**Background**

A university group that studies how people talk to robots needs a small wheeled indoor rover with a screen for a face. It drives up to people, talks with them, and looks for objects they name. Toy platforms can't carry the computer, and service robots are too big for the rooms.

**Goals**

- The face shows a picture of at least 150 mm diagonal, easy to read for a person seated about 2 m away.
- It speaks and hears. It takes pictures of the floor ahead and from face height, and measures distances all round in a level plane.
- It runs 1.5 hours on one charge and drives at 0.3 m/s or more until the battery is empty.
- It can turn round in a gap 600 mm wide.
- It starts braking within 500 ms of an obstacle appearing close ahead.
- Visitors can see the electronics without opening it.

**Constraints**

- Two a year. Cost matters: a cheap to middle-priced product.
- At most 400 mm wide, 350 mm long and 320 mm high, and 3.5 kg.
- At least 35 mm clear of the ground, for door strips and cables on the floor.
- Dry rooms, smooth floors to grippy mats.
- It survives running head-on into a wall at full speed, and stays upright when it drives against one forwards or backwards.
- A hand switch stops the drive while the computer runs on.
- The battery charges in place from the group's 19 V adaptors (5.5 x 2.1 mm plug), and can be changed without opening the body.
- The software runs on a single-board computer that the group has: 85 x 56 mm, holes on 58 x 49 mm, 5 V, 7 W.
- The maker is a small robotics workshop with machining, sheet cutting, printing, woodwork and electronics benches. It buys from general component dealers and from outside moulding, casting, sheet metal and circuit board firms.

---

**Turning in 600 mm**

The gap settles the running gear. With steered front wheels at 30 degrees and a 200 mm wheelbase, the turn is centred 200 / tan 30 = 346 mm from the middle of the rear axle, and the outer front corner sweeps a circle of over 1.1 m. So the rover must turn on the spot. Two driven wheels and a castor would do that, but with the mass midway the nearest tipping edge would be only 60 mm away, against 100 mm with four wheels, and this rover carries a tall face. I take four driven wheels and steer by running the two sides at different speeds. Over the tyres the corners lie at most √(172² + 154²) = 231 mm from the centre: a 462 mm circle.

The price is scrubbing. I make the 304 mm track wide against the 200 mm wheelbase to keep it down. At 2.8 kg each wheel carries 6.9 N. In a steady spot turn the driving share of the friction is 100 / √(100² + 152²) = 0.55, so a wheel needs 0.55 x 6.9 x 0.054 = 0.20 N m times the friction coefficient: 0.12 N m on a slippery floor (0.6) and 0.29 on a grippy mat (1.4). The front pair may carry a fifth more, which makes 0.34.

A 25 mm gearmotor with 78:1 spur gears gives 0.2 N m rated and 0.8 stalled at 12 V, and 77 rpm unloaded. A faster 34:1 box would leave 0.09 N m rated, too little even on the slippery floor. I set each motor bridge to 64 / 82 = 0.78 A. That still gives 0.44 N m, and holds the heat in a stalled motor to 0.78² x 8.5 = 5 W. Turns on grippy mats go above the rating, so they have to stay short, and the firmware must cut a driven wheel that stands still for half a second.

The wheel hangs on the gearbox's own bush. On the mat, 8 N sideways at 54 mm and 6.9 N at 28 mm overhang add up to about 0.6 N m, or 100 MPa in the 4 mm shaft. Common steel yields above 200 MPa, but fatigue at the shaft's flat isn't shown; its steel must be asked of the maker. The bush will wear. A separate axle with bearings would cure it, at the cost of a coupling and a housing at each corner. I accept the gearmotor as a wearing part. With the wheel, the coupler, the lead's plug and two screws off, it slides out inward under the floor.

Tyres of 108 mm put the axle at 54 mm. The cup round each gearbox has a 15 mm radius, so 39 mm stays clear; a 100 mm tyre would leave just the 35 mm limit. I buy complete beadlock wheels with foam, on brass couplers with the standard 12 mm hexagon.

**A face to look at, and a scanner that looks over it**

A 7 inch HDMI display gives a 154 x 86 mm picture, 176 mm diagonal. Its middle is 198 mm up and leans back 28 degrees, so eyes at 1.2 m see it square from (1200 - 198) / tan 28 = 1.9 m.

The upper camera sits in an orange tab above the screen, which tops out at 271 mm. The lidar stands at the low rear end of the roof. Screwed straight onto it, its beam would run into the face, so a pedestal lifts its base to 250 mm. The scan plane then lies at 278 mm, 7 mm over the tab, and the head tops out at 284 mm.

The lower camera and an 8 x 8 zone range sensor look out at the front. At 0.46 m/s on a full pack, half a second costs 230 mm of floor, so I don't wait for the main computer: the motor controller reads that sensor itself.

**A shell for two a year**

Moulds make no sense at this volume. Folded aluminium would need added spacers and brackets for boards and leads, and would weaken the computer's radio. I print the body in PETG, which stands more warmth than PLA and lets lugs, bosses, keys and cable saddles grow out of the walls. Brass inserts take the M3 screws that get reopened.

The process shapes the parts. The floor, 245.5 x 181.6 x 4 mm, just fits a common 250 mm bed. A whole side wall, 264 mm long, does not, so each is two panels that meet between the windows. Panels lie outer face down with their lugs up. Four windows show the electronics, and orange frames cover their edges. Foam pads are cut from sheet. The 110 x 76 mm controller board is made by a board house.

A frontal knock carries 0.5 x 2.8 x 0.46² = 0.3 J. The bumper's face stands 2.4 mm ahead of the lens and 5 mm ahead of the tyres, so a flat wall meets it first. It bears on two horns of the nose, and behind these the nose's wall grows from 3 to 6 mm. The bumper is 204 mm wide and the tyres begin 132 mm from the centre line, so a chair leg can still hit a tyre until the bumper is widened.

**Power and wires**

I budget 22 W. A three-cell pack of 11.1 V and 3.5 Ah holds 39 Wh: 1.8 hours. It enters through the floor into a foam-lined bay, and a hatch with four screws carries it. A padded bar presses it down and also holds its socket. A slow 5 A fuse sits beside the socket. With every load at its limit the draw touches 5.6 A for moments, and I rely on the fuse being slow.

The rear wall carries the main switch, a red switch that cuts only the motors, the charge socket, the charger and a 5.1 V, 5 A converter. It is wired on the bench and joins the rest by one four-way plug and two USB plugs, with slack to stand it 80 mm off. The computer sits on a deck on 50 mm pillars, with speakers and sound board on a second deck above.

Motor leads pass through openings low in the side panels and are tied to saddles inside. The display's plugs point left, so its two cables loop outside and return through the front window. They stay inside the width of the tyres, but they can snag; the guard they need isn't in the model yet.

**Putting it together**

The floor comes first, with drives, controller and battery bar. Then come the nose with its bumper, the computer deck and the side panels. Each motor plug goes out through its panel's opening and into its motor. The face, audio deck, roof with lidar, rear wall and wheels follow. The pack goes in last, so nothing is live until the body is shut. To lift a panel later, the motor plug has to be pulled and drawn back inside first.

**Against the brief**

- Size: met, 344 x 313 x 284 mm.
- Mass: 2.8 kg estimated, to be weighed.
- Ground clearance: 39 mm at the motor cups, less the give of the tyres. It is met if they give under 4 mm, to be measured; otherwise they need firmer foam.
- Turning gap: met, 462 mm.
- Speed: close on smooth floors, and not shown yet. At 9 V, or 3 V a cell, which I count as empty, the wheels turn at 77 x 9 / 12 = 58 rpm, or 0.33 m/s. A rolling drag of 3% asks 0.03 x 6.9 x 0.054 = 0.011 N m, which slows them by about 2%, to 0.32 m/s. Such motors can differ by more than the 7% left, so they must be measured at 9 V; if slow, the pack must count as empty sooner.
- Grippy mats: to be tested. The current limit leaves enough torque to turn, but above the motors' rating.
- Running time: met by calculation, 1.8 hours with a new pack, 1.5 with 85% of its capacity left; then it needs replacing.
- Picture: met, 176 mm. Letters 13 mm high (20 arc minutes at 2.2 m) read easily; the software must use them. Speech, hearing, both camera views and the all-round scan are provided.
- Visible electronics, drive switch, charging in place (15 to 24 V in) and battery change from outside: met.
- Computer: met. It has its own hole pattern on the deck and a 5 V, 3 A outlet.
- Braking within 500 ms: to be tested, and open close to the wheels. The sensor's 45 degrees span the rover's width only from 172 / tan 22.5 = 415 mm ahead, so one more on each side must be added.
- Head-on knock: to be tested.
- Staying upright: to be tested, and not met by the hardware alone. The rear tyres stand 33 mm behind the body and climb a wall in reverse. The controller has a tilt sensor, and its firmware, still to be written, must cut all four motors at 10 degrees.
- Cost: not costed; a priced parts list must come before release. Everything outside the prints, foam, wiring and one board is a catalogue part.

design.py (build123d, millimetres) builds the pieces and their assembly, and ends with product, the parts list, where each made piece names the folder of its shop programs. Its other words: bodies: what moves as one, the first standing still; joins: how the copies of a body hold; joints: a tree, each at 0 in the pose drawn; couples: gears, screws, belts and cables; rolls: how it runs on the floor; cables: drawn only; order: each copy with the way it comes from, and how far; show: about six seconds of the product at work; along: threaded on before the wire is fixed; in_place: wound, tied or threaded where it sits; yearly: how many are made in a year; spec: the ratings, loads, sizes and flows of such a product; drives: what moves each axis; unit: two parts of one bought reducer or screw. Part 1 of 3:

FILE: design.py
"""A four-wheel skid-steer rover with a display for a face. x is its left, y its rear, z up."""
from functools import cache
from math import cos, radians, sin, tan

from build123d import *


# ---------------------------------------------------------------- running gear
WHEELBASE, TRACK = 200, 304
TYRE_D, TYRE_W, TREAD_PITCHES, KNOB_H = 108, 40, 34, 3
# Rows of knobs, by the middle of their tops: distance from the wheel's middle, radius, tilt, length, width, stagger in pitches.
KNOB_ROWS = [(4.7, TYRE_D / 2 - 0.7, 8, 6.4, 9, 0), (13.8, TYRE_D / 2 - 4.2, 34, 6.4, 9, 0.5), (19.2, TYRE_D / 2 - 12, 76, 5, 6, 0)]
AXLE_Z = TYRE_D / 2
MOTOR_X = 124  # face of the gearbox
MOTOR_D, GEARBOX_L, CAN_D, CAN_L = 25, 21, 24.4, 31  # 25GA-370 gearmotor
MOTOR_BOSS_D, MOTOR_HOLES, SHAFT_D, SHAFT_FLAT, SHAFT_L = 7, 17, 4, 3.5, 12  # 25GA front face and shaft
GEAR_RATIO, WHEEL_RPM, STALL_TORQUE, MOTOR_VOLTS, PACK_VOLTS = 78, 77, 0.8, 12, 11.1
MOTOR_OHMS, LIMIT_KOHMS = 8.5, 82  # the winding, and the resistor that sets its bridge's current limit
ENCODER_AT, LAMP_PITCH = -(GEARBOX_L + CAN_L + 1), 5
MOUNT_W, MOUNT_TOP, MOUNT_SKIRT, MOUNT_PLATE = 30, 97, 61, 3
MOUNT_INNER_X, MOUNT_SCREWS_X, MOUNT_KEY, MOUNT_COLLAR = 57, (64, 82), (8, 12, 3), 10
HUB_AF, HUB_L, HUB_NECK_D, HUB_NECK_L, HUB_CHAMFER = 12, 18, 11.5, 8, 0.5  # 12 mm wheel hexagon
HUB_AT, HUB_CONE, SET_SCREW_AT, HUB_THREAD_L = 4, 1, 4, 8
BEAD_D, RIM_W, RIM_BORE, RIM_WELL_D, RIM_WEB = 48, 28, 38, 52, 4  # 1.9 inch bead seat
RIM_BOSS_D, SPOKES, SPOKE_W, BEAD_PCD, BEAD_SCREW_L = 21, 6, 5, 42, 35
RING_D, RING_BORE, RING_CHAMFER = 56, 36, 0.5
RING_RECESS_D, RING_LIP, OUTER_RING_T, INNER_RING_T = 48.4, 1.5, 2.5, 5
WHEEL_AT = TRACK / 2 - MOTOR_X
HEX_SEAT = HUB_AT + HUB_L - WHEEL_AT  # floor of the rim's hexagon, from the middle of the wheel
BEAD_AT = RIM_W / 2 - RING_LIP  # the ring's lip presses the bead here

# ---------------------------------------------------------------- body
BODY_W, SIDE_T, SKIN_T, FLOOR_T, FLOOR_Z = 190, 4, 3, 4, 78
GAP, LEAD_IN, BOARD_T = 0.2, 0.3, 1.6
FACE_Y, FACE_Z, FACE_LEAN = -12, 198, 28  # middle of the display
FACE_TOP, FACE_BOTTOM, FACE_GABLE = 65, -66, 3.5
FACE_PAD, FACE_RIB_L, GLASS_GAP = 1.6, 78, 0.4
RAIL_X, PEG_D, FACE_PEG_L, DISPLAY_STOP, DISPLAY_STOP_X = 86.7, 4, 3, (20, 3), 55
CLAMP, CLAMP_X, CLAMP_V, CLAMP_HOLES = (13, 28, 2.4), 84, -16, 18
ROOF_FALL, ROOF_L = 13, 196
REAR_LEAN, FLOOR_REAR = 5, 217.5
NOSE_Y, CHIN_Z = -28, 114
SEAM_Y = 84  # a whole side wall is longer than the printer's bed
WINDOW_Z, FRONT_WINDOW_Y, REAR_WINDOW_Y, REAR_WINDOW_RAKE = (142, 207), (4, 81), (87, 192), 28
FRAME_W, FRAME_PROUD, FRAME_SLEEVE = 7, 2.4, 1.6
PORT_Y, PORT_Z, PORT_W, PORT_H = (40, WHEELBASE - 40), 86, 29, 23  # openings for the motor leads
PLUG_NOTCH = [(53, 1), (53, -16), (31, -16), (18, -13), (-5, -4), (-5, 1)]  # along and out of the face
NOSE_SCREW = (6, 120)
LUG_X, LUG_W, LEDGE = 86, 9, 3
FLOOR_LUGS_Y, ROOF_LUGS, REAR_LUGS = (21, 72, 104, 179), (26, 57, 88, 176), (28, 112)
KEYS_Y, KEY_L = (58, 120), 10
FLOOR_RIBS_Y, FLOOR_RIB = (-14, 209.5), (160, 3, 9)
NOSE_FOOT_X, HORN_X, HORN_W, HORN_TOP, HORN_KEY_X = 26, 45, 18, 108, 51.5
HORN_WALL = 6  # the nose's wall behind each horn

BUMPER_W, BUMPER_Z, BUMPER_H, BUMPER_BACK, BUMPER_T = 204, 100, 41, -46, 13  # its face is foremost, ahead of lens and tyres
BUMPER_SCREW_L = 25
BUMPER_END_T, BUMPER_FLAT_W, BUMPER_FLAT_H = 4.5, 136, 20
BUMPER_SLOT, BUMPER_SLOT_X, SENSOR_BAY_W, SENSOR_BAY_FLOOR = (17, 11), 85.5, 45, 4
TAB_W, TAB_T, TAB_BOTTOM, TAB_SHOULDER, TAB_TOP, TAB_CROWN_W, TAB_FOOT_W = 81, 5, 50.6, 66, 80, 33, 66
TAB_EYE_V, TAB_EYE_D = 63.5, 10
TAB_SCREWS, COVER_W, COVER_DEPTH = [(-30, 58), (30, 58)], 29, 7
CAMERA_SEAT, LENS_POCKET, CAMERA_RELIEF = (26, 20), 9.4, (15, 3)
PEDESTAL_X, PEDESTAL_Y, PEDESTAL_W, PEDESTAL_TOP = 41, 186, 46, 250  # at the rear of the roof, toward its left side
PEDESTAL_POST, LEAD_HOLE_D = 17, 20  # the hole passes a USB type A plug

# ---------------------------------------------------------------- sensors and electronics
GLASS, SCREEN, SCREEN_AT, GLASS_PROUD = (165, 100), (154, 86), (-2.5, 3.5), 3.7
DISPLAY_BOARD_H, DISPLAY_HOLES, HDMI_V, USB_V = 106, (157, 115), 42, 24  # 7 inch HDMI display
CAMERA_BOARD, CAMERA_HOLES, CAMERA_MIDDLE = (25, 24, 1), (21, 12.5), 2.5  # Raspberry Pi camera module
WEBCAM_Y, WEBCAM_Z, WEBCAM_W, LENS_D, LENS_L = -42, 124.5, 32, 20, 13
WEBCAM_PITCH = 28  # corner holes of the 32 x 32 camera board
WEBCAM_RIB, WEBCAM_NOTCH, WEBCAM_PORT, WEBCAM_PORT_Z = 6, 4, (18, 9, 5), 113  # the port passes a USB type A plug
RANGER, RANGER_Z, RANGER_HOLES, RANGER_BOSS = (33, 24), 93, [(-13, 8), (13, 8)], 2
LIDAR_W, LIDAR_BASE_H, LIDAR_HEAD_D, LIDAR_HEAD_H = 38.6, 21, 35.3, 13
LIDAR_PCD = 28
FERRITE_AT, FERRITE_D, FERRITE_L = (138, 24, 159), 14, 32
HDMI_CABLE_D = 4
PILLAR_X, PILLARS_Y, PILLAR_L = 75, (55, 135), 50
PILLAR_BOSS, PILLAR_STUD, DECK, DECK_T = 4, 8, (161, 96), 3
BATTERY, BATTERY_Y, BATTERY_POSTS, PACK_LEAD_X = (68, 56, 19), 68, 84, 20
BAY, BAY_Y, PLUG_BAY, BAY_LEAD_IN, KERB = (73, 59), 67, (60, 29), 1.5, (2, 12)  # for packs up to 70 x 57.5
LINER, LINER_RAMP = (3.4, 10, 12), (2, 4)  # thick, high and long; the pack squeezes it by 0.9
BAR_W, BAR_T, PAD, PAD_R, PAD_SQUEEZE = 16, 6, (60, 14, 5), 2, 1.6
HATCH_T, HATCH_LAP, KERB_GAP, PACK_SOCKET_Y = 3, 5.5, 24, 112
XT30, XT30_BODY, XT30_PITCH, XT30_TONGUE, XT30_CUP = (10.2, 5.2), (6, 9), 5, (8.2, 3.8, 5.6), 2.5  # XT30
XT30_FLANGE, XT30_HOLES = (24, 8, 2), 18  # of the panel socket
SADDLE, SADDLE_BAR, TIE_W, TIE_T, MOTOR_LEAD_D = (12, 8), 2, 2.5, 1, 2.4
FRONT_SADDLE, REAR_SADDLE, REAR_SADDLE_TURN, DISPLAY_SADDLE_AT = (62, 62, 103), (70, 167, 104), 66, (63, 27, 153)
CONTROLLER, CONTROLLER_Y, CONTROLLER_HOLES, CONTROLLER_R, BOSS_H = (110, 76), 168, (100, 66), 3, 5
MOTOR_SOCKET, POWER_SOCKETS_Y, SIGNAL_SOCKETS_Y = (49, 14), 31, -32  # on the controller
HARNESS_SOCKET_X, BATTERY_SOCKET_X, FAN_SOCKET_X, RANGER_SOCKET_X, LINK_SOCKET_X = -16, -2, -32, 20, 34
POWER_PITCH, POWER_PLUG_H, SIGNAL_PLUG_H = 3.96, 11, 6  # JST VH and PH
MINI_FIT, MINI_FIT_PITCH, MINI_FIT_TONGUE, MINI_FIT_PLUG_H = (9.6, 9.6, 12.8), 4.2, (7.8, 7.8, 9.6), 10  # Mini-Fit Jr, 2 x 2 ways
PI, PI_AT, PI_HOLES, PI_T = (85, 56), (-64, 74), (58, 49), 1.5  # Raspberry Pi 4
PI_USB = [(9, 5.2), (9, 13.7), (27, 5.2), (27, 13.7)]  # Raspberry Pi 4
PI_POWER_X, PI_HDMI_X, PI_RIBBON, PI_CHIP, PI_HEADER, PIN_PITCH = 11.2, 26, (46.5, 11.5), (29, 32.5), (32.5, 52.5), 2.54
COOLER_SHIFT = -2  # away from the ribbon's latch
SPEAKER, SPEAKER_X, SPEAKER_HOLES = (28, 56, 14), 50, 64
SOUND_BOARD, SOUND_HOLES = (26, 46), (20, 38)
MICROPHONE_AT, MICROPHONE_D, MICROPHONE_L, MICROPHONE_GRIP = (-45, 160), 10, 6, 0.5
CONVERTER, CONVERTER_AT = (54, 38), (51, 45)
CONVERTER_HOLES, CONVERTER_BOSS, TERMINAL_X, TERMINAL_H = (47, 31), 7, 22.5, 10
CHARGER, CHARGER_AT, CHARGER_HOLES, CHARGER_TERMINAL_X = (40, 26), (-58, 28), (33, 20), 15.5
MAIN_SWITCH_AT, MOTOR_SWITCH_AT, ROCKER_CUTOUT = (-22, 26), (-22, 56), (19.2, 13)  # KCD1 rocker
FUSE_AT, JACK_AT = (-70, 117), (-60, 56)  # in the floor and in the rear wall
# Plugs: tongue, grip, and boot (diameter, length); HDMI type A, USB micro-B and USB type A with the largest usual grips
HDMI_PLUG = ((14, 4.5, 8), (21, 11.5, 30), (7.6, 12))
MICRO_USB_PLUG = ((6.9, 1.9, 5), (10.6, 8.5, 19), (5.6, 10))
USB_PLUG = ((12, 4.5, 9), (16, 8, 16), (5.6, 5))
MICRO_HDMI_PLUG = ((5.8, 2.2, 5), (11, 6.4, 16), (5.6, 5))
USB_C_PLUG = ((8.3, 2.5, 6.5), (12, 6.4, 17), (5.6, 5))
PLUG_GRIP = 0.04  # by which the contact springs of a socket give

CLEARANCE = {2: 2.4, 2.2: 2.5, 2.5: 2.8, 3: 3.4, 4: 4.5}
PILOT = {2.2: 1.9, 2.9: 2.5}
INSERT_L = {2: 3, 2.5: 4, 3: 6}

# ---------------------------------------------------------------- what follows from the sizes
MOTOR_LIMIT = 64 / LIMIT_KOHMS  # amperes, by the DRV8871's data sheet
OUTER_X = BODY_W / 2
INNER_X = OUTER_X - SIDE_T
PANEL_W = 2 * (INNER_X - GAP)
FLOOR_TOP = FLOOR_Z + FLOOR_T
DECK_Y = sum(PILLARS_Y) / 2
MID_DECK_Z = FLOOR_TOP + PILLAR_BOSS + PILLAR_L
TOP_DECK_Z = MID_DECK_Z + DECK_T + PILLAR_L
BAR_Z = FLOOR_TOP + BATTERY[2] + PAD[2] - PAD_SQUEEZE
OPENING_L, OPENING_Y = BAY[1] + PLUG_BAY[1], BAY_Y + PLUG_BAY[1] / 2
CONTROLLER_Z = FLOOR_TOP + BOSS_H
BUMPER_GRIP = BUMPER_SCREW_L - INSERT_L[3]
CAMERA_SEAT_V = TAB_EYE_V + (CAMERA_SEAT[1] - LENS_POCKET) / 2
DISPLAY_SEAT = -SKIN_T - FACE_PAD
DISPLAY_BACK = DISPLAY_SEAT - BOARD_T
HDMI_N, USB_N = DISPLAY_BACK - 3.2, DISPLAY_BACK - 1.9
ABOVE, BELOW = (Align.CENTER, Align.CENTER, Align.MIN), (Align.CENTER, Align.CENTER, Align.MAX)
OVER = Rot(180, 0, 0)

FLOOR = Location((0, 0, FLOOR_Z), (0, 0, 90))
FACE = Location((0, FACE_Y, FACE_Z), (90 - FACE_LEAN, 0, 0))  # y up the face, z out of it
ROOF = Location((FACE * Pos(0, FACE_TOP)).position, (-ROOF_FALL, 0, 0))  # y down the roof
REAR = Location((ROOF * Pos(0, ROOF_L)).position, (REAR_LEAN - 90, 0, 0))  # y down the rear wall
REAR_L = (REAR.position.Z - FLOOR_Z) / cos(radians(REAR_LEAN))
BUMPER = Location((0, BUMPER_BACK, BUMPER_Z), (90, 0, 0))
WEBCAM = Location((0, WEBCAM_Y, WEBCAM_Z), (90, 0, 0))
RANGE_SENSOR = BUMPER * Pos(0, RANGER_Z - BUMPER_Z, SENSOR_BAY_FLOOR + RANGER_BOSS)
CAMERA = FACE * Pos(0, TAB_EYE_V, DISPLAY_SEAT)
LIDAR = Pos(PEDESTAL_X, PEDESTAL_Y, PEDESTAL_TOP)
PEDESTAL_FOOT = (PEDESTAL_X, (PEDESTAL_Y - ROOF.position.Y) / cos(radians(ROOF_FALL)))
COMPUTER = Pos(*PI_AT, MID_DECK_Z + DECK_T + BOSS_H)
SOUND = Pos(0, DECK_Y, TOP_DECK_Z + DECK_T + BOSS_H)
STEP_DOWN = REAR * Pos(*CONVERTER_AT, -SKIN_T - CONVERTER_BOSS) * OVER
CHARGE_BOARD = REAR * Pos(*CHARGER_AT, -SKIN_T - CONVERTER_BOSS) * OVER
PACK_PLUG = Pos(0, PACK_SOCKET_Y, BAR_Z - XT30_FLANGE[2])  # z from the pack's half to the rover's
FUSE = Pos(*FUSE_AT, FLOOR_Z) * OVER
HARNESS = Pos(HARNESS_SOCKET_X, CONTROLLER_Y + POWER_SOCKETS_Y, CONTROLLER_Z + BOARD_T)
CLAMPS = [FACE * Rot(0, 0, 90 - 90 * side) * Pos(CLAMP_X, side * CLAMP_V, DISPLAY_BACK) * OVER for side in (1, -1)]

# Mouths of the sockets, each in the frame of its unit, z outward
ENCODER_SOCKET = Location((0, 15.5, ENCODER_AT - BOARD_T - 2.5), (-90, 0, 0))  # JST PH, 6 ways
HDMI_SOCKET = Plane((GLASS[0] / 2, HDMI_V, HDMI_N), (0, 1, 0), (1, 0, 0)).location  # HDMI type A
USB_SOCKET = Plane((GLASS[0] / 2, USB_V, USB_N), (0, 1, 0), (1, 0, 0)).location  # USB micro-B
PI_USB_SOCKETS = [Plane((PI[0] + 2, y, z), (0, 1, 0), (1, 0, 0)).location for y, z in PI_USB]  # USB type A
PI_HDMI_SOCKET = Location((PI_HDMI_X, -1, PI_T + 1.8), (90, 0, 0))  # HDMI type D
PI_POWER_SOCKET = Location((PI_POWER_X, -1, PI_T + 1.6), (90, 0, 0))  # USB type C
PI_CHIP_TOP = PI_T + 2.4
CONVERTER_SOCKETS = [Plane((-CONVERTER[0] / 2 - 1, 0, z), (0, 1, 0), (-1, 0, 0)).location for _, z in PI_USB[:2]]  # USB type A
SOUND_SOCKET = Location((0, -SOUND_BOARD[1] / 2, BOARD_T + 1.9), (90, 0, 0))  # USB micro-B

LEFT_WALL = Plane.YZ.offset(OUTER_X).location
RIGHT_WALL = Plane((-OUTER_X, 0, 0), (0, -1, 0), (-1, 0, 0)).location
COOLER = COMPUTER * Pos(PI_CHIP[0] + COOLER_SHIFT, PI_CHIP[1], PI_CHIP_TOP)
CAMERA_BACK = CAMERA * Pos(0, 0, -CAMERA_BOARD[2])


def grid(pitch, middle=(0, 0)):
    """The four corners of a rectangle."""
    return [(middle[0] + i * pitch[0] / 2, middle[1] + k * pitch[1] / 2) for i in (1, -1) for k in (-1, 1)]


def spots(frame, points, height=0):
    return [frame * Pos(a, b, height) for a, b in points]


def sunk(places, depth):
    return [place * Pos(0, 0, -depth) for place in places]


def side_view(place):
    return place.position.Y, place.position.Z


def circle(diameter, count, start=0):
    angles = [radians(start + 360 * k / count) for k in range(count)]
    return [(diameter / 2 * cos(a), diameter / 2 * sin(a)) for a in angles]


# Each corner: z out along the axle from the gearbox's face, x up.
CORNER_NAMES = ["front left", "front right", "rear left", "rear right"]
CORNERS = [(side, y) for y in (0, WHEELBASE) for side in (1, -1)]
AXLES = [Plane((side * MOTOR_X, y, AXLE_Z), (0, 0, 1), (side, 0, 0)).location for side, y in CORNERS]
MOTORS = [axle * Rot(0, 0, 180 * ((side > 0) == (y == 0))) for axle, (side, y) in zip(AXLES, CORNERS)]  # sockets face the middle
MOUNTS = [Location((0, y, 0), (0, 0, 90 - 90 * side)) for side, y in CORNERS]
WHEELS = [axle * Pos(0, 0, WHEEL_AT) for axle in AXLES]

# Saddles that leads are tied to: z = 0 on top, x along the lead.
MOTOR_SADDLES = [Location((side * at[0], *at[1:]), (0, 0, 90 + side * turn))
                 for at, turn in ((FRONT_SADDLE, 0), (REAR_SADDLE, REAR_SADDLE_TURN)) for side in (1, -1)]
DISPLAY_SADDLE = Location(DISPLAY_SADDLE_AT, (0, 0, 180))

# Seats of the screws: z out of the face that the head bears on.
FACE_SCREWS = spots(FACE, grid(DISPLAY_HOLES))
ROOF_SCREWS = spots(ROOF, [(side * LUG_X, y) for side in (1, -1) for y in ROOF_LUGS])
REAR_SCREWS = spots(REAR, [(side * LUG_X, y) for side in (1, -1) for y in REAR_LUGS])
FLOOR_SCREWS = [Pos(side * LUG_X, y, FLOOR_Z) * OVER for side in (1, -1) for y in FLOOR_LUGS_Y]
FOOT_SCREWS = [Pos(side * NOSE_FOOT_X, NOSE_Y + SKIN_T + LUG_W / 2, FLOOR_Z) * OVER for side in (1, -1)]
SIDE_SCREWS = [Location((side * OUTER_X, *NOSE_SCREW), (0, side * 90, 0)) for side in (1, -1)]
BUMPER_SCREWS = [Location((side * HORN_X, BUMPER_BACK + BUMPER_GRIP, BUMPER_Z), (-90, 0, 0)) for side in (1, -1)]
MOUNT_SCREWS = [mount * Pos(x, 0, FLOOR_TOP) for mount in MOUNTS for x in MOUNT_SCREWS_X]
MOTOR_SCREWS = [axle * Pos(0, side * MOTOR_HOLES / 2, MOUNT_PLATE) for axle in AXLES for side in (1, -1)]
BEAD_SCREWS = [seat for wheel in WHEELS for seat in spots(wheel, circle(BEAD_PCD, SPOKES), RIM_W / 2 + OUTER_RING_T)]
PILLARS = [(side * PILLAR_X, y) for side in (1, -1) for y in PILLARS_Y]
PILLAR_SEATS = spots(Pos(), PILLARS, FLOOR_TOP + PILLAR_BOSS)
CONTROLLER_SEATS = spots(Pos(0, CONTROLLER_Y), grid(CONTROLLER_HOLES), CONTROLLER_Z)
BAR_POINTS = [(side * BATTERY_POSTS / 2, y) for y in (BATTERY_Y, PACK_SOCKET_Y) for side in (1, -1)]
BAR_SEATS = spots(Pos(), BAR_POINTS, BAR_Z)
HATCH_SEATS = [place * OVER for place in spots(Pos(), BAR_POINTS, FLOOR_Z)]
LINERS = [Location((0, BAY_Y, FLOOR_TOP + KERB[1] - LINER[1]), (0, 0, turn)) * Location((-across / 2, LINER[2] / 2, 0), (90, 0, 0))
          for turn, across in ((0, BAY[0]), (90, BAY[1]), (180, BAY[0]))]
XT30_POINTS = [(side * XT30_HOLES / 2, 0) for side in (1, -1)]
CLAMP_POINTS = [(RAIL_X - CLAMP_X, side * CLAMP_HOLES / 2) for side in (1, -1)]
CLAMP_SEATS = [seat for clamp in CLAMPS for seat in spots(clamp, CLAMP_POINTS)]
FACE_PEGS = spots(FACE, [(side * RAIL_X, -DISPLAY_HOLES[1] / 2) for side in (1, -1)], DISPLAY_BACK)
WEBCAM_HOLES = grid((WEBCAM_PITCH, WEBCAM_PITCH))
PI_POINTS = grid(PI_HOLES, (3.5 + PI_HOLES[0] / 2, PI[1] / 2))
PI_SEATS = spots(COMPUTER, PI_POINTS)
SPEAKERS = [Pos(side * SPEAKER_X, DECK_Y, TOP_DECK_Z + DECK_T) for side in (1, -1)]
SPEAKER_POINTS = [(0, -SPEAKER_HOLES / 2), (0, SPEAKER_HOLES / 2)]
SPEAKER_SEATS = [seat for speaker in SPEAKERS for seat in spots(speaker, SPEAKER_POINTS, BOSS_H)]
CAMERA_POINTS = grid(CAMERA_HOLES, (0, CAMERA_HOLES[1] / 2))
POSTS = grid((2 * PEDESTAL_POST, 2 * PEDESTAL_POST), PEDESTAL_FOOT)
PEDESTAL_SCREWS = [place * OVER for place in spots(ROOF, POSTS[::3], -SKIN_T)]
PEDESTAL_PEGS = spots(ROOF, POSTS[1:3])
LIDAR_POINTS = circle(LIDAR_PCD, 3, 90)

SIDE_LUGS = sunk(FLOOR_SCREWS, FLOOR_T) + sunk(ROOF_SCREWS, SKIN_T) + sunk(REAR_SCREWS, SKIN_T) + sunk(FACE_SCREWS, -DISPLAY_BACK)
NOSE_INSERTS = sunk(FOOT_SCREWS, FLOOR_T) + sunk(SIDE_SCREWS, SIDE_T)
BUMPER_INSERTS = sunk(BUMPER_SCREWS, BUMPER_GRIP)
MOUNT_INSERTS = sunk(MOUNT_SCREWS, FLOOR_T)
FLOOR_INSERTS = PILLAR_SEATS + CONTROLLER_SEATS + BAR_SEATS + HATCH_SEATS
PEDESTAL_INSERTS = sunk(PEDESTAL_SCREWS, SKIN_T)


# ---------------------------------------------------------------- features
def blind_holes(places, diameter, depth):
    """Holes with a lead-in, down from each place."""
    with Locations(*places):
        CounterSinkHole(diameter / 2, diameter / 2 + LEAD_IN, depth, counter_sink_angle=90)


def insert_holes(places, size=3, depth=None):
    blind_holes(places, size + 1, depth or INSERT_L[size] + 1.5)


def through_holes(places, diameter, depth):
    with Locations(*places):
        Hole(diameter / 2, depth)


def bosses(places, diameter, height):
    with Locations(*places):
        Cylinder(diameter / 2, height, align=BELOW)


def pegs(places, length):
    """Locating pegs with a lead-in, down from each place."""
    bosses(places, PEG_D, length - 0.5)
    with Locations(*sunk(places, length - 0.5)):
        Cone(PEG_D / 2 - 0.5, PEG_D / 2, 0.5, align=BELOW)


def block(size, at, mode=Mode.ADD):
    """A box that stands on the point at."""
    with Locations(at):
        Box(*size, align=ABOVE, mode=mode)


def drum(diameter, start, end, at=(0, 0), mode=Mode.ADD):
    """A cylinder along z."""
    with Locations((*at, min(start, end))):
        Cylinder(diameter / 2, abs(end - start), align=ABOVE, mode=mode)


def saddle(top, height):
    """A post with a tunnel for a cable tie."""
    block((*SADDLE, height), top * Pos(0, 0, -height))
    block((TIE_W + 1, SADDLE[1], TIE_T + 0.8), top * Pos(0, 0, -SADDLE_BAR - TIE_T - 0.8), Mode.SUBTRACT)


def rounded(size, radius, height=0, at=(0, 0)):
    """A rounded rectangle, level at that height."""
    with BuildSketch(Plane.XY.offset(height)) as outline:
        with Locations(at):
            RectangleRounded(*size[:2], radius)
    return outline.sketch


def window_outline(front, inset):
    (y0, y1), (z0, z1) = FRONT_WINDOW_Y if front else REAR_WINDOW_Y, WINDOW_Z
    with BuildSketch() as outline:
        Polygon((y0, z0), (y1, z0), (y1 - (0 if front else REAR_WINDOW_RAKE), z1), (y0, z1), align=None)
        if inset:
            offset(amount=-inset, kind=Kind.INTERSECTION)
        fillet(outline.vertices(), 1.5)
    return outline.sketch


def bay_outline(margin, height):
    """The opening in the floor: the pack's bay, and behind it a narrower one for its plug and two fingers."""
    with BuildSketch(Plane.XY.offset(height)) as outline:
        for (width, length), y in ((BAY, BAY_Y), ((PLUG_BAY[0], OPENING_L), OPENING_Y)):
            with Locations((0, y)):
                Rectangle(width + 2 * margin, length + 2 * margin)
    return outline.sketch


def top_edges(part):
    return part.faces().sort_by(Axis.Z)[-1].outer_wire().edges()


def bottom_edges(part):
    return part.faces().sort_by(Axis.Z)[0].outer_wire().edges()


# ---------------------------------------------------------------- body shell
@cache
def side_wall():
    """The whole left wall, with a lug for each screw and a ledge for the floor, the roof and the rear wall."""
    with BuildPart() as wall:
        with BuildSketch(Plane.YZ.offset(INNER_X)) as outline:
            Polygon((NOSE_Y, FLOOR_Z), side_view(REAR * Pos(0, REAR_L)), side_view(REAR), side_view(ROOF),
                    side_view(FACE * Pos(0, FACE_BOTTOM)), (NOSE_Y, CHIN_Z), align=None)
            fillet(outline.vertices(), 1.5)
        extrude(amount=SIDE_T)
        chamfer(wall.faces().sort_by(Axis.X)[-1].edges(), 0.5)
        with BuildSketch(Plane.YZ.offset(INNER_X)) as openings:
            for y in PORT_Y:
                Polygon((y - PORT_W / 2, PORT_Z), (y + PORT_W / 2, PORT_Z), (y, PORT_Z + PORT_H), align=None)
            fillet(openings.vertices(), 1.5)
            for front in (True, False):
                add(window_outline(front, FRAME_W - FRAME_SLEEVE - GAP))
        extrude(amount=SIDE_T, mode=Mode.SUBTRACT)
        lugs = [place for place in SIDE_LUGS if place.position.X > 0]
        for place in lugs:
            reach = INNER_X - place.position.X
            with Locations(place * Pos((reach - LUG_W / 2) / 2, 0)):
                Box(reach + LUG_W / 2, LUG_W, LUG_W, align=BELOW)
        ledge_x = INNER_X - LEDGE / 2
        block((LEDGE, FLOOR_REAR - 8 - FLOOR_LUGS_Y[0], LEDGE), (ledge_x, (FLOOR_REAR - 8 + FLOOR_LUGS_Y[0]) / 2, FLOOR_TOP))
        for frame, start, end in ((ROOF, ROOF_LUGS[0], ROOF_LUGS[-1]), (REAR, *REAR_LUGS)):
            block((LEDGE, end - start, LEDGE), frame * Pos(ledge_x, (start + end) / 2, -SKIN_T - LEDGE))
        for y in KEYS_Y:
            block((LEDGE, KEY_L, FLOOR_T), (ledge_x, y, FLOOR_Z))
        insert_holes(lugs)
        blind_holes(FACE_PEGS[:1], PEG_D + 2 * GAP, FACE_PEG_L + 1)
        with Locations(SIDE_SCREWS[0]):
            CounterSinkHole(CLEARANCE[3] / 2, 3.45, SIDE_T + 1, counter_sink_angle=90)
    return wall.part


def side_panel(front, left):
    with BuildPart() as panel:
        add(side_wall() if left else mirror(side_wall(), Plane.YZ, mode=Mode.PRIVATE))
        split(bisect_by=Plane.ZX.offset(SEAM_Y + (-GAP if front else GAP) / 2), keep=Keep.BOTTOM if front else Keep.TOP)
        if front and left:  # for the display's plugs
            with BuildSketch(Plane.YZ.offset(INNER_X)):
                Polygon(*[side_view(FACE * Pos(0, v, n)) for v, n in PLUG_NOTCH], align=None)
            extrude(amount=SIDE_T, mode=Mode.SUBTRACT)
        if not front:  # the sharp tip at the top of the seam is blunted
            split(bisect_by=Plane.XY.offset(panel.part.bounding_box().max.Z - 0.5), keep=Keep.BOTTOM)
    return panel.part


def make_left_front_panel():
    return side_panel(front=True, left=True)


def make_right_front_panel():
    return side_panel(front=True, left=False)


def make_left_rear_panel():
    return side_panel(front=False, left=True)


def make_right_rear_panel():
    return side_panel(front=False, left=False)


def window_frame(front):
    """The flange stands on z = 0, the sleeve goes down into the wall."""
    with BuildPart() as frame:
        extrude(window_outline(front, 0), FRAME_PROUD)
        chamfer(top_edges(frame), 0.5)
        extrude(window_outline(front, FRAME_W - FRAME_SLEEVE), -SIDE_T)
        chamfer(bottom_edges(frame), LEAD_IN)
        extrude(window_outline(front, FRAME_W), SIDE_T, both=True, mode=Mode.SUBTRACT)
    return frame.part


def make_front_frame():
    return window_frame(front=True)


def make_left_rear_frame():
    return window_frame(front=False)


def make_right_rear_frame():
    with BuildPart() as frame:
        mirror(window_frame(front=False), Plane.YZ)
    return frame.part


def floor_plate():
    with BuildPart() as floor:
        extrude(rounded((PANEL_W, FLOOR_REAR - NOSE_Y), 3, FLOOR_Z, (0, (FLOOR_REAR + NOSE_Y) / 2)), FLOOR_T)
        chamfer(bottom_edges(floor), 0.4)
        with BuildSketch(Plane.XY.offset(FLOOR_Z)):
            with Locations(*[(side * INNER_X, y) for side in (1, -1) for y in KEYS_Y]):
                Rectangle(2 * (LEDGE + GAP), KEY_L + 2 * GAP)
            with Locations(*[(side * sum(MOUNT_SCREWS_X) / 2, y) for side, y in CORNERS]):
                Rectangle(MOUNT_KEY[0] + 2 * GAP, MOUNT_KEY[1] + 2 * GAP)
            with Locations((0, CONTROLLER_Y), (0, 8)), GridLocations(12, 0, 7, 1):
                SlotOverall(40, 5, rotation=90)  # air inlets
        extrude(amount=FLOOR_T, mode=Mode.SUBTRACT)
        extrude(bay_outline(KERB[0], FLOOR_TOP), KERB[1])
        extrude(bay_outline(0, FLOOR_Z), FLOOR_T + KERB[1], mode=Mode.SUBTRACT)  # the pack and its plug go in from below
        chamfer(floor.faces().sort_by(Axis.Z)[0].inner_wires().sort_by(SortBy.LENGTH)[-1].edges(), BAY_LEAD_IN)
        block((KERB_GAP, 2 * KERB[0], KERB[1]), (0, OPENING_Y + OPENING_L / 2, FLOOR_TOP), Mode.SUBTRACT)  # the microcontroller's USB socket is reached by the hatch
        through_holes([FUSE], 12.4, FLOOR_T)
        for y in FLOOR_RIBS_Y:  # keep the axles from sagging
            block(FLOOR_RIB, (0, y, FLOOR_TOP))
        for top in MOTOR_SADDLES:
            saddle(top, top.position.Z - FLOOR_TOP)
        block((2 * NOSE_FOOT_X - LUG_W - 2 * GAP, LEDGE, LEDGE), (0, NOSE_Y + SKIN_T + GAP + LEDGE / 2, FLOOR_TOP))  # locates the nose by its feet
        for seats in (PILLAR_SEATS, CONTROLLER_SEATS, BAR_SEATS):
            bosses(seats, LUG_W, seats[0].position.Z - FLOOR_TOP)
        insert_holes(PILLAR_SEATS + CONTROLLER_SEATS, depth=FLOOR_T + BOSS_H)
        insert_holes(BAR_SEATS + HATCH_SEATS)
        through_holes(FLOOR_SCREWS + FOOT_SCREWS + MOUNT_SCREWS, CLEARANCE[3], FLOOR_T)
    return floor.part


def make_floor():
    """Its length lies along x, as on the printer's bed."""
    with BuildPart() as floor:
        with Locations(FLOOR.inverse()):
            add(floor_plate())
    return floor.part


def make_nose():
    """The chin under the face, with the horns for the bumper and two ribs for the lower camera."""
    brow = side_view(FACE * Pos(0, FACE_BOTTOM))
    rake = (NOSE_Y - brow[0]) / (brow[1] - CHIN_Z)
    top = brow[1] - 2
    front, back = NOSE_Y - rake * (top - CHIN_Z), NOSE_Y + SKIN_T
    lip = [side_view(FACE * Pos(0, FACE_BOTTOM - GAP, -depth)) for depth in (7, 1.8)]
    crest = [side_view(FACE * Pos(0, FACE_BOTTOM + WEBCAM_NOTCH - GAP, -depth)) for depth in (9, 0)]
    corner = (WEBCAM_Y, brow[1] + (WEBCAM_Y - brow[0]) / tan(radians(FACE_LEAN)))
    y, z = NOSE_SCREW
    foot, ear = NOSE_FOOT_X + LUG_W / 2, INNER_X - LUG_W
    with BuildPart() as nose:
        with BuildSketch(Plane.YZ):
            Polygon((NOSE_Y, FLOOR_TOP), (back, FLOOR_TOP), (back, CHIN_Z + 1), *lip, (front, top), (NOSE_Y, CHIN_Z), align=None)
        extrude(amount=PANEL_W / 2, both=True)
        with BuildSketch(Plane.YZ.offset(INNER_X - LUG_W), Plane.YZ.offset(-INNER_X)):  # ears
            Polygon((NOSE_Y + 1, FLOOR_TOP), (back, FLOOR_TOP), (y + 5, z - 3), (y + 5, z + 5), (NOSE_Y - 4, z + 5), (NOSE_Y + 1, CHIN_Z), align=None)
        extrude(amount=LUG_W)
        with BuildSketch(Plane.YZ.offset(foot), Plane.YZ.offset(-ear)):  # thicker from foot to ear, where a knock on the bumper bends it
            Polygon((back, FLOOR_TOP), (NOSE_Y + HORN_WALL, FLOOR_TOP), (NOSE_Y + HORN_WALL, CHIN_Z + 1), lip[0], (back, CHIN_Z + 1), align=None)
        extrude(amount=ear - foot)
        with BuildSketch(Plane.YZ.offset(WEBCAM_PITCH / 2), Plane.YZ.offset(-WEBCAM_PITCH / 2)):
            Polygon((NOSE_Y + 1, FLOOR_TOP), (NOSE_Y + 1, CHIN_Z), (front + 3, top - 3), (WEBCAM_Y, top),
                    (WEBCAM_Y, HORN_TOP), (BUMPER_BACK + 0.5, HORN_TOP), (BUMPER_BACK + 0.5, FLOOR_TOP), align=None)
        extrude(amount=WEBCAM_RIB / 2, both=True)
        with BuildSketch(Plane.YZ):  # a brow for the camera's upper screws fills a notch in the face
            Polygon((front + 3, top - 3), (front + 7, top - 6), *crest, corner, (WEBCAM_Y, top), align=None)
        extrude(amount=(WEBCAM_PITCH + WEBCAM_RIB) / 2, both=True)
        for side in (1, -1):
            block((HORN_W, NOSE_Y - BUMPER_BACK, HORN_TOP - FLOOR_TOP), (side * HORN_X, (NOSE_Y + BUMPER_BACK) / 2, FLOOR_TOP))
            block((3, 3, HORN_TOP - FLOOR_TOP), (side * HORN_KEY_X, BUMPER_BACK, FLOOR_TOP))
            block((LUG_W, LUG_W, LUG_W), (side * NOSE_FOOT_X, back + LUG_W / 2, FLOOR_TOP))
        insert_holes(NOSE_INSERTS)
        with Locations(*sunk(BUMPER_SCREWS, -HORN_WALL)):
            CounterBoreHole(CLEARANCE[3] / 2, 3.2, HORN_WALL, HORN_WALL + BUMPER_GRIP)
        blind_holes(spots(WEBCAM, WEBCAM_HOLES), PILOT[2.2], 5.6)
        width, height, gable = WEBCAM_PORT
        with BuildSketch(Plane.XZ.offset(-back)):  # the camera's lead goes in with its plug
            with Locations((0, WEBCAM_PORT_Z)):
                side = [(width / 2, 0), (width / 2, height), (width / 2 - gable, height + gable)]
                Polygon(*side, *[(-u, v) for u, v in reversed(side)], align=None)
        extrude(amount=back - WEBCAM_Y, mode=Mode.SUBTRACT)
        through_holes([Location((0, NOSE_Y, RANGER_Z), (90, 0, 0))], 8, SKIN_T)  # the range sensor's lead
    return nose.part


def make_bumper():
    """z forward from its flat back."""
    half, flat, high = BUMPER_W / 2, BUMPER_FLAT_W / 2, BUMPER_H / 2
    with BuildPart() as bumper:
        with BuildSketch(Plane.YZ):
            Polygon((-high, 0), (high, 0), (high, BUMPER_END_T - 1), (BUMPER_FLAT_H / 2, BUMPER_T), (-BUMPER_FLAT_H / 2, BUMPER_T),
                    (-high, BUMPER_END_T - 1), align=None)
        extrude(amount=half, both=True)
        with BuildSketch(Plane.XZ):  # the ends sweep back
            with BuildLine():
                SagittaArc((flat, BUMPER_T), (half, BUMPER_END_T), 1)
                Polyline((half, BUMPER_END_T), (half + 1, BUMPER_END_T), (half + 1, BUMPER_T + 1), (flat, BUMPER_T + 1), (flat, BUMPER_T))
            make_face()
            mirror(about=Plane.YZ)
        extrude(amount=BUMPER_H, both=True, mode=Mode.SUBTRACT)
        fillet(bumper.edges().filter_by(Axis.Z).group_by(SortBy.DISTANCE)[-1], 0.8)
        with BuildSketch():
            with GridLocations(2 * BUMPER_SLOT_X, 0, 2, 1):
                RectangleRounded(*BUMPER_SLOT, 0.8)
            with Locations((0, HORN_TOP - BUMPER_Z)):
                Rectangle(WEBCAM_W + 1.5, BUMPER_H, align=(Align.CENTER, Align.MIN))
        extrude(amount=BUMPER_T, mode=Mode.SUBTRACT)
        block((SENSOR_BAY_W, BUMPER_H, BUMPER_T), (0, 0, SENSOR_BAY_FLOOR), Mode.SUBTRACT)
        seats = spots(BUMPER.inverse() * RANGE_SENSOR, RANGER_HOLES)
        bosses(seats, 6, RANGER_BOSS)
        blind_holes(seats, PILOT[2.2], SENSOR_BAY_FLOOR + RANGER_BOSS)
        through_holes([(0, RANGER_Z - BUMPER_Z)], 9, SENSOR_BAY_FLOOR)  # for the sensor's socket
        for side in (1, -1):  # keyways
            block((3 + 2 * GAP, HORN_TOP - FLOOR_TOP + 2 * GAP, 1.8), (side * HORN_KEY_X, (HORN_TOP + FLOOR_TOP) / 2 - BUMPER_Z, 0), Mode.SUBTRACT)
        insert_holes([BUMPER.inverse() * place for place in BUMPER_INSERTS])
    return bumper.part


def make_face_panel():
    half, crest = PANEL_W / 2, FACE_TOP + FACE_GABLE
    with BuildPart() as panel:
        with BuildSketch():
            Polygon((-half, FACE_BOTTOM), (half, FACE_BOTTOM), (half, FACE_TOP), (TAB_W / 2, crest), (TAB_W / 2 - 1, TAB_SHOULDER),
                    (1 - TAB_W / 2, TAB_SHOULDER), (-TAB_W / 2, crest), (-half, FACE_TOP), align=None)
        extrude(amount=-SKIN_T)
        chamfer(top_edges(panel), 0.4)
        with BuildSketch(Plane.XY.offset(-SKIN_T)):  # thicker where display and camera seat
            Rectangle(PANEL_W, DISPLAY_HOLES[1] + LUG_W)
        extrude(amount=-FACE_PAD)
        with BuildSketch(Plane.XY.offset(DISPLAY_SEAT)):  # a rib behind each side rail and four stops locate the display's board
            with Locations((0, -(DISPLAY_HOLES[1] + LUG_W) / 2)):
                Rectangle(PANEL_W, FACE_RIB_L, align=(Align.CENTER, Align.MIN))
                Rectangle(GLASS[0] + 2 * GAP, FACE_RIB_L, align=(Align.CENTER, Align.MIN), mode=Mode.SUBTRACT)
            with GridLocations(2 * DISPLAY_STOP_X, DISPLAY_BOARD_H + 2 * GAP + DISPLAY_STOP[1], 2, 2):
                Rectangle(*DISPLAY_STOP)
        extrude(amount=-BOARD_T)
        pegs([FACE.inverse() * place for place in FACE_PEGS], FACE_PEG_L)
        with BuildSketch():
            RectangleRounded(GLASS[0] + 2 * GLASS_GAP, GLASS[1] + 2 * GLASS_GAP, 0.6)
            with Locations((0, CAMERA_SEAT_V)):
                Rectangle(CAMERA_SEAT[0] + 2 * GAP, CAMERA_SEAT[1] + 2 * GAP)
            with Locations((0, FACE_BOTTOM)):  # behind the lower camera
                Rectangle(WEBCAM_PITCH + WEBCAM_RIB + 2 * GAP, 2 * WEBCAM_NOTCH)
        extrude(amount=DISPLAY_SEAT, mode=Mode.SUBTRACT)
        (top, _), _, _, (bottom, _) = PLUG_NOTCH[:4]
        block((half - GLASS[0] / 2, top - bottom, FACE_PAD), ((half + GLASS[0] / 2) / 2, (top + bottom) / 2, DISPLAY_SEAT), Mode.SUBTRACT)  # room for the plugs
        through_holes(grid(DISPLAY_HOLES), CLEARANCE[3], -DISPLAY_SEAT)
        through_holes(TAB_SCREWS, CLEARANCE[2], -DISPLAY_SEAT)
        blind_holes([FACE.inverse() * seat for seat in CLAMP_SEATS], PILOT[2.2], -DISPLAY_BACK - 1.2)
    return panel.part


def make_display_clamp():
    """z = 0 on the face panel's rib; its inner half lies on the display's board."""
    with BuildPart() as clamp:
        extrude(rounded(CLAMP, 2), CLAMP[2])
        chamfer(top_edges(clamp), 0.4)
        through_holes(CLAMP_POINTS, CLEARANCE[2.2], CLAMP[2])
    return clamp.part


def make_camera_tab():
    half = [(TAB_W / 2, TAB_BOTTOM), (TAB_W / 2, TAB_SHOULDER), (TAB_FOOT_W / 2, TAB_SHOULDER + 0.5), (TAB_CROWN_W / 2, TAB_TOP)]
    with BuildPart() as tab:
        with BuildSketch() as outline:
            Polygon(*half, *[(-u, v) for u, v in reversed(half)], align=None)
            fillet(outline.vertices().filter_by_position(Axis.Y, TAB_SHOULDER + 0.2, TAB_TOP), 10)
        extrude(amount=TAB_T)
        chamfer(top_edges(tab), 0.5)
        block((*CAMERA_SEAT, -DISPLAY_SEAT), (0, CAMERA_SEAT_V, DISPLAY_SEAT))
        blind_holes([Pos(0, TAB_EYE_V, TAB_T)], TAB_EYE_D, TAB_T - DISPLAY_SEAT)
        block((LENS_POCKET, LENS_POCKET, -DISPLAY_SEAT), (0, TAB_EYE_V, DISPLAY_SEAT), Mode.SUBTRACT)
        width, depth = CAMERA_RELIEF  # the Raspberry Pi Camera Module 2 bears only at its holes, clear of its sensor's flex and plug
        block((width, CAMERA_SEAT[1], depth), (0, CAMERA_SEAT_V, DISPLAY_SEAT), Mode.SUBTRACT)
        blind_holes([place * OVER for place in spots(Pos(0, TAB_EYE_V), CAMERA_POINTS, DISPLAY_SEAT)], PILOT[2.2], 6)
        insert_holes([place * OVER for place in spots(Pos(), TAB_SCREWS)], 2, TAB_T - 1)
    return tab.part


def make_camera_cover():
    """z = 0 on the back of the camera board; open below for the ribbon."""
    width, height, _ = CAMERA_BOARD
    with BuildPart() as cover:
        extrude(rounded((COVER_W, height + 2), 2, 0, (0, CAMERA_MIDDLE + 1)), -COVER_DEPTH)
        chamfer(bottom_edges(cover), 0.5)
        block((CAMERA_HOLES[0] - 6, height + 1, COVER_DEPTH), (0, CAMERA_MIDDLE - 0.5, 2 - COVER_DEPTH), Mode.SUBTRACT)
        block((width - 2, 8, COVER_DEPTH), (0, CAMERA_MIDDLE - height / 2 + 2, 2 - COVER_DEPTH), Mode.SUBTRACT)
        through_holes(CAMERA_POINTS, CLEARANCE[2.2], COVER_DEPTH)
    return cover.part


def make_roof():
    start = SKIN_T + 2 * GAP
    with BuildPart() as roof:
        extrude(rounded((PANEL_W, ROOF_L - start), 1, 0, (0, (ROOF_L + start) / 2)), -SKIN_T)
        chamfer(top_edges(roof), 0.4)
        with BuildSketch():
            RectangleRounded(COVER_W + 1, 2 * (COVER_DEPTH + 2.5 - DISPLAY_SEAT), 1)
            with Locations((0, DECK_Y - ROOF.position.Y)), GridLocations(2 * SPEAKER_X, 0, 2, 1), GridLocations(0, 7, 1, 8):
                SlotOverall(30, 3)  # sound and warm air leave here
            with Locations(PEDESTAL_FOOT):
                Circle(LEAD_HOLE_D / 2)
        extrude(amount=-SKIN_T, mode=Mode.SUBTRACT)
        drum(MICROPHONE_D + 4, -SKIN_T, -SKIN_T - MICROPHONE_L, MICROPHONE_AT)
        blind_holes([Pos(*MICROPHONE_AT, -SKIN_T - MICROPHONE_L) * OVER], MICROPHONE_D - MICROPHONE_GRIP, MICROPHONE_L)
        through_holes([MICROPHONE_AT], 3, SKIN_T)
        through_holes([ROOF.inverse() * place for place in ROOF_SCREWS + PEDESTAL_SCREWS], CLEARANCE[3], SKIN_T)
        blind_holes([ROOF.inverse() * place for place in PEDESTAL_PEGS], PEG_D + 2 * GAP, SKIN_T)
    return roof.part


def make_rear_wall():
    start, end = SKIN_T + 2 * GAP, REAR_L - 2 * GAP
    with BuildPart() as wall:
        extrude(rounded((PANEL_W, end - start), 1, 0, (0, (start + end) / 2)), -SKIN_T)
        chamfer(top_edges(wall), 0.4)
        with BuildSketch():
            with Locations(MAIN_SWITCH_AT, MOTOR_SWITCH_AT):
                Rectangle(*ROCKER_CUTOUT)
            with Locations((0, REAR_L - 30)), GridLocations(10, 0, 13, 1):
                SlotOverall(28, 4, rotation=90)
        extrude(amount=-SKIN_T, mode=Mode.SUBTRACT)
        seats = spots(REAR.inverse() * STEP_DOWN, grid(CONVERTER_HOLES)) + spots(REAR.inverse() * CHARGE_BOARD, grid(CHARGER_HOLES))
        bosses(seats, 7, CONVERTER_BOSS)
        blind_holes(seats, PILOT[2.9], CONVERTER_BOSS + 1.6)
        through_holes([JACK_AT], 8.4, SKIN_T)
        through_holes([REAR.inverse() * place for place in REAR_SCREWS], CLEARANCE[3], SKIN_T)
    return wall.part


def make_lidar_pedestal():
    """z = 0 at its top; its foot follows the fall of the roof."""
    here = LIDAR.inverse()
    with BuildPart() as pedestal:
        extrude(rounded((PEDESTAL_W, PEDESTAL_W), 2), -PEDESTAL_W)
        chamfer(top_edges(pedestal), 0.5)
        with BuildSketch(Plane.XY.offset(-SKIN_T)):  # hollow, with a post in each corner
            Rectangle(PEDESTAL_W - 4, PEDESTAL_W - 4)
            with GridLocations(PEDESTAL_W, PEDESTAL_W, 2, 2):
                RectangleRounded(21, 24, 3, mode=Mode.SUBTRACT)
        extrude(amount=-PEDESTAL_W, mode=Mode.SUBTRACT)
        split(bisect_by=Plane(here * ROOF), keep=Keep.TOP)
        pegs([here * place for place in PEDESTAL_PEGS], SKIN_T - 0.5)
        insert_holes([here * place for place in PEDESTAL_INSERTS])
        through_holes(LIDAR_POINTS, CLEARANCE[2.5], SKIN_T)
        through_holes([(0, 0)], LEAD_HOLE_D, SKIN_T)
    return pedestal.part


# ---------------------------------------------------------------- inside
def deck_plate():
    """z = 0 on its underside, y as in the rover."""
    with BuildPart() as deck:
        extrude(rounded(DECK, 5, 0, (0, DECK_Y)), DECK_T)
        chamfer(bottom_edges(deck), 0.4)
        through_holes(PILLARS, CLEARANCE[3], DECK_T)
        through_holes(grid(CONTROLLER_HOLES, (0, CONTROLLER_Y))[::2], 6, DECK_T)  # a driver reaches the controller's front screws
    return deck.part


def make_computer_deck():
    seats = spots(Pos(*PI_AT), PI_POINTS, DECK_T + BOSS_H)
    with BuildPart() as deck:
        add(deck_plate())
        extrude(rounded((44, 36), 5, 0, (PI_AT[0] + PI_HEADER[0], PI_AT[1] + PI[1] / 2)), DECK_T, mode=Mode.SUBTRACT)
        extrude(rounded((40, 60), 5, 0, (44, DECK_Y)), DECK_T, mode=Mode.SUBTRACT)
        x, y, z = DISPLAY_SADDLE_AT
        extrude(rounded((22, 32), 3, 0, (x, y + 7)), DECK_T)  # tongue for the display's cables
        saddle(Pos(0, 0, -MID_DECK_Z) * DISPLAY_SADDLE, z - MID_DECK_Z - DECK_T)
        bosses(seats, 7, BOSS_H)
        insert_holes(seats, 2.5)
    return deck.part


def make_audio_deck():
    speaker_seats = [Pos(0, 0, -TOP_DECK_Z) * seat for seat in SPEAKER_SEATS]
    board_seats = spots(Pos(0, DECK_Y), grid(SOUND_HOLES), DECK_T + BOSS_H)
    with BuildPart() as deck:
        add(deck_plate())
        for side in (1, -1):
            extrude(rounded((13, 70), 5, 0, (side * 24, DECK_Y)), DECK_T, mode=Mode.SUBTRACT)
        bosses(speaker_seats, 7, BOSS_H)
        bosses(board_seats, 5.5, BOSS_H)
        blind_holes(speaker_seats, PILOT[2.9], BOSS_H + DECK_T)
        blind_holes(board_seats, PILOT[2.2], BOSS_H + 1)
    return deck.part

def make_battery_bar():
    """z = 0 on its underside, y as in the rover. The front bar presses the pack down; the rear one holds the pack's socket, mouth down."""
    length, middle = PACK_SOCKET_Y - BATTERY_Y, (PACK_SOCKET_Y + BATTERY_Y) / 2
    with BuildPart() as bar:
        extrude(rounded((BATTERY_POSTS + 12, length + BAR_W), 5, 0, (0, middle)), BAR_T)
        chamfer(bottom_edges(bar), 0.4)
        extrude(rounded((BATTERY_POSTS - 6, length - BAR_W), 5, 0, (0, middle)), BAR_T, mode=Mode.SUBTRACT)
        block((XT30[0] + 2 * GAP, XT30[1] + 2 * GAP, BAR_T), (0, PACK_SOCKET_Y, 0), Mode.SUBTRACT)
        chamfer(bar.faces().sort_by(Axis.Z)[0].inner_wires().sort_by(SortBy.LENGTH)[0].edges(), LEAD_IN)
        blind_holes(spots(Pos(0, PACK_SOCKET_Y) * OVER, XT30_POINTS), PILOT[2.2], BAR_T)
        through_holes(BAR_POINTS, CLEARANCE[3], BAR_T)
    return bar.part


def make_battery_hatch():
    """z = 0 on the floor's underside, y as in the rover; the pack lies on the raised part, which locates the hatch in the bay."""
    with BuildPart() as hatch:
        extrude(rounded((BATTERY_POSTS + 12, OPENING_L + 2 * HATCH_LAP), 5, 0, (0, OPENING_Y)), -HATCH_T)
        chamfer(bottom_edges(hatch), 0.4)
        extrude(rounded((BAY[0] - 2 * LEAD_IN, BAY[1] - 2 * LEAD_IN), 2, 0, (0, BAY_Y)), FLOOR_T)
        chamfer(top_edges(hatch), 0.8)
        through_holes(BAR_POINTS, CLEARANCE[3], HATCH_T)
    return hatch.part


def make_battery_pad():
    with BuildPart() as pad:
        extrude(rounded(PAD, PAD_R), PAD[2])
    return pad.part


def make_bay_liner():
    """x = 0 on the kerb, y up; the pack rides up its ramp. One at each end centres the pack, and one in front sets it against the bay's rear."""
    thick, high, length = LINER
    with BuildPart() as liner:
        with BuildSketch():
            Polygon((0, 0), (thick - LINER_RAMP[0], 0), (thick, LINER_RAMP[1]), (thick, high), (0, high), align=None)
        extrude(amount=length)
    return liner.part


def make_controller_board():
    with BuildPart() as board:
        extrude(rounded(CONTROLLER, CONTROLLER_R), BOARD_T)
        through_holes(grid(CONTROLLER_HOLES), 3.2, BOARD_T)
    return board.part


# ---------------------------------------------------------------- motor mounts
def make_motor_mount():
    """The left mount about its axle's y: a tongue under the floor, a hollow block against the wall, and a cup for the gearbox."""
    wall, end = OUTER_X + GAP, MOTOR_X + MOUNT_PLATE
    cradle, tongue = MOTOR_X - GEARBOX_L - CAN_L + 4, AXLE_Z + MOTOR_D / 2 + 2
    plate = Location((end, 0, AXLE_Z), (0, 90, 0))
    with BuildPart() as mount:
        with BuildSketch(Plane.XZ):
            Polygon((MOUNT_INNER_X, FLOOR_Z), (MOUNT_INNER_X, tongue), (cradle, tongue), (cradle + 6, MOUNT_SKIRT), (end, MOUNT_SKIRT),
                    (end, MOUNT_TOP), (wall, MOUNT_TOP), (wall, FLOOR_Z), align=None)
        extrude(amount=MOUNT_W / 2, both=True)
        chamfer(mount.faces().sort_by(Axis.Z)[-1].edges().filter_by(Axis.X), 1)
        with BuildSketch(Plane.YZ.offset(MOTOR_X - MOUNT_COLLAR)):
            with Locations((0, AXLE_Z)):
                Circle(MOUNT_W / 2)
                Rectangle(MOUNT_W, MOUNT_SKIRT - AXLE_Z, align=(Align.CENTER, Align.MIN))
        extrude(amount=MOUNT_COLLAR + MOUNT_PLATE)
        with BuildSketch(Plane.YZ.offset(MOTOR_X)):
            with Locations((0, AXLE_Z)):
                Circle(MOTOR_D / 2 + GAP)
        extrude(amount=-MOTOR_X, mode=Mode.SUBTRACT)
        with Locations(Location((MOTOR_X - MOUNT_COLLAR, 0, AXLE_Z), (0, 90, 0))):  # lead-in
            Cone(MOTOR_D / 2 + GAP + LEAD_IN, MOTOR_D / 2, GAP + LEAD_IN, align=ABOVE, mode=Mode.SUBTRACT)
        block((MOTOR_X - wall, MOUNT_W - 6, MOUNT_TOP - FLOOR_Z - 4), ((MOTOR_X + wall) / 2, 0, FLOOR_Z + 1), Mode.SUBTRACT)
        middle, (length, width, height) = sum(MOUNT_SCREWS_X) / 2, MOUNT_KEY
        with BuildSketch(Plane.XZ):  # key into the floor
            Polygon((middle - length / 2, FLOOR_Z), (middle + length / 2, FLOOR_Z), (middle + length / 2 - height, FLOOR_Z + height),
                    (middle - length / 2 + 0.5, FLOOR_Z + height), align=None)
        extrude(amount=width / 2, both=True)
        insert_holes([Pos(x, 0, FLOOR_Z) for x in MOUNT_SCREWS_X])
        blind_holes([plate], MOTOR_BOSS_D + 2 * GAP, MOUNT_PLATE)
        with Locations(*spots(plate, [(0, MOTOR_HOLES / 2), (0, -MOTOR_HOLES / 2)])):
            CounterSinkHole(CLEARANCE[3] / 2, 3.36, MOUNT_PLATE, counter_sink_angle=90)
    return mount.part


# ---------------------------------------------------------------- bought units
def make_hub():
    """z out from the end that faces the motor. One bore: the shaft's seat, then M4 for the wheel screw."""
    bore, neck, c = SHAFT_D / 2, HUB_NECK_D / 2, HUB_CHAMFER
    crest = HUB_AF / 2 + HUB_CONE
    with BuildPart() as hub:
        with BuildSketch(Plane.XZ):
            Polygon((bore, LEAD_IN), (bore + LEAD_IN, 0), (neck - c, 0), (neck, c), (neck, HUB_NECK_L), (crest, HUB_NECK_L + crest - neck),
                    (crest, HUB_L - crest + neck), (neck, HUB_L), (bore + LEAD_IN, HUB_L), (bore, HUB_L - LEAD_IN), align=None)
        revolve()
        with BuildSketch():
            RegularPolygon(HUB_AF / 2, 6, major_radius=False)
        extrude(amount=HUB_L, mode=Mode.INTERSECT)
        with Locations(Location((0, 0, SET_SCREW_AT), (0, 90, 0))):
            Cylinder(1.5, HUB_AF, align=ABOVE, mode=Mode.SUBTRACT)
    return hub.part


def make_rim():
    """z out from the middle of the wheel."""
    half, seat, well, bore = RIM_W / 2, BEAD_D / 2, RIM_WELL_D / 2, RIM_BORE / 2
    shoulder = BEAD_AT - 1.5
    with BuildPart() as rim:
        with BuildSketch(Plane.XZ):
            side = [(well, shoulder - (well - seat)), (seat, shoulder), (seat, half - 0.4), (seat - 0.4, half), (bore, half)]
            Polygon(*side, *[(r, -z) for r, z in reversed(side)], align=None)
        revolve()
        drum(RIM_BOSS_D, -half, HEX_SEAT + RIM_WEB)
        with BuildSketch(*[Plane.XZ.rotated((0, 0, 360 * k / SPOKES)) for k in range(SPOKES)]):  # dished spokes
            Polygon((RIM_BOSS_D / 2 - 1, -half), (bore + 1, -half), (bore + 1, half - 1), (bore - 1.5, half - 1), (RIM_BOSS_D / 2 - 1, HEX_SEAT + RIM_WEB), align=None)
        extrude(amount=SPOKE_W / 2, both=True)
        socket = (HUB_AF + GAP) / 2
        with BuildSketch(Plane.XY.offset(-half)):
            RegularPolygon(socket, 6, major_radius=False)
        extrude(amount=half + HEX_SEAT, mode=Mode.SUBTRACT)
        chamfer(rim.faces().sort_by(Axis.Z)[0].inner_wires().sort_by_distance((0, 0, -half))[0].edges(), 0.5)
        through_holes([(0, 0)], CLEARANCE[4], half)
        through_holes(circle(BEAD_PCD, SPOKES), CLEARANCE[2.5], half)
    return rim.part


def bead_ring(thickness, hole):
    """z = 0 on the rim's end; the lip reaches down round the bead seat."""
    bore, recess, outside, c = RING_BORE / 2, RING_RECESS_D / 2, RING_D / 2, RING_CHAMFER
    with BuildPart() as ring:
        with BuildSketch(Plane.XZ):
            Polygon((bore, 0), (recess, 0), (recess, c - RING_LIP), (recess + c, -RING_LIP), (outside - c, -RING_LIP), (outside, c - RING_LIP),
                    (outside, thickness - c), (outside - c, thickness), (bore + c, thickness), (bore, thickness - c), align=None)
        revolve()
        through_holes(circle(BEAD_PCD, SPOKES), hole, thickness)
    return ring.part


def make_outer_bead_ring():
    return bead_ring(OUTER_RING_T, CLEARANCE[2.5])


def make_inner_bead_ring():
    return bead_ring(INNER_RING_T, 2.5)


def tyre_room():
    """The room for the foam, inside the carcass."""
    crown, flank, well = TYRE_D / 2 - KNOB_H - 2, TYRE_W / 2 - 3.5, RIM_WELL_D / 2
    half = [(well, BEAD_AT - 3.5), (well + 4, BEAD_AT - 2), (well + 8, flank - 1), (crown - 8, flank - 1), (crown - 2.5, flank - 7), (crown - 0.3, 3)]
    with BuildSketch(Plane.XZ) as room:
        Polygon(*half, *[(r, -z) for r, z in reversed(half)], align=None)
    return room.sketch
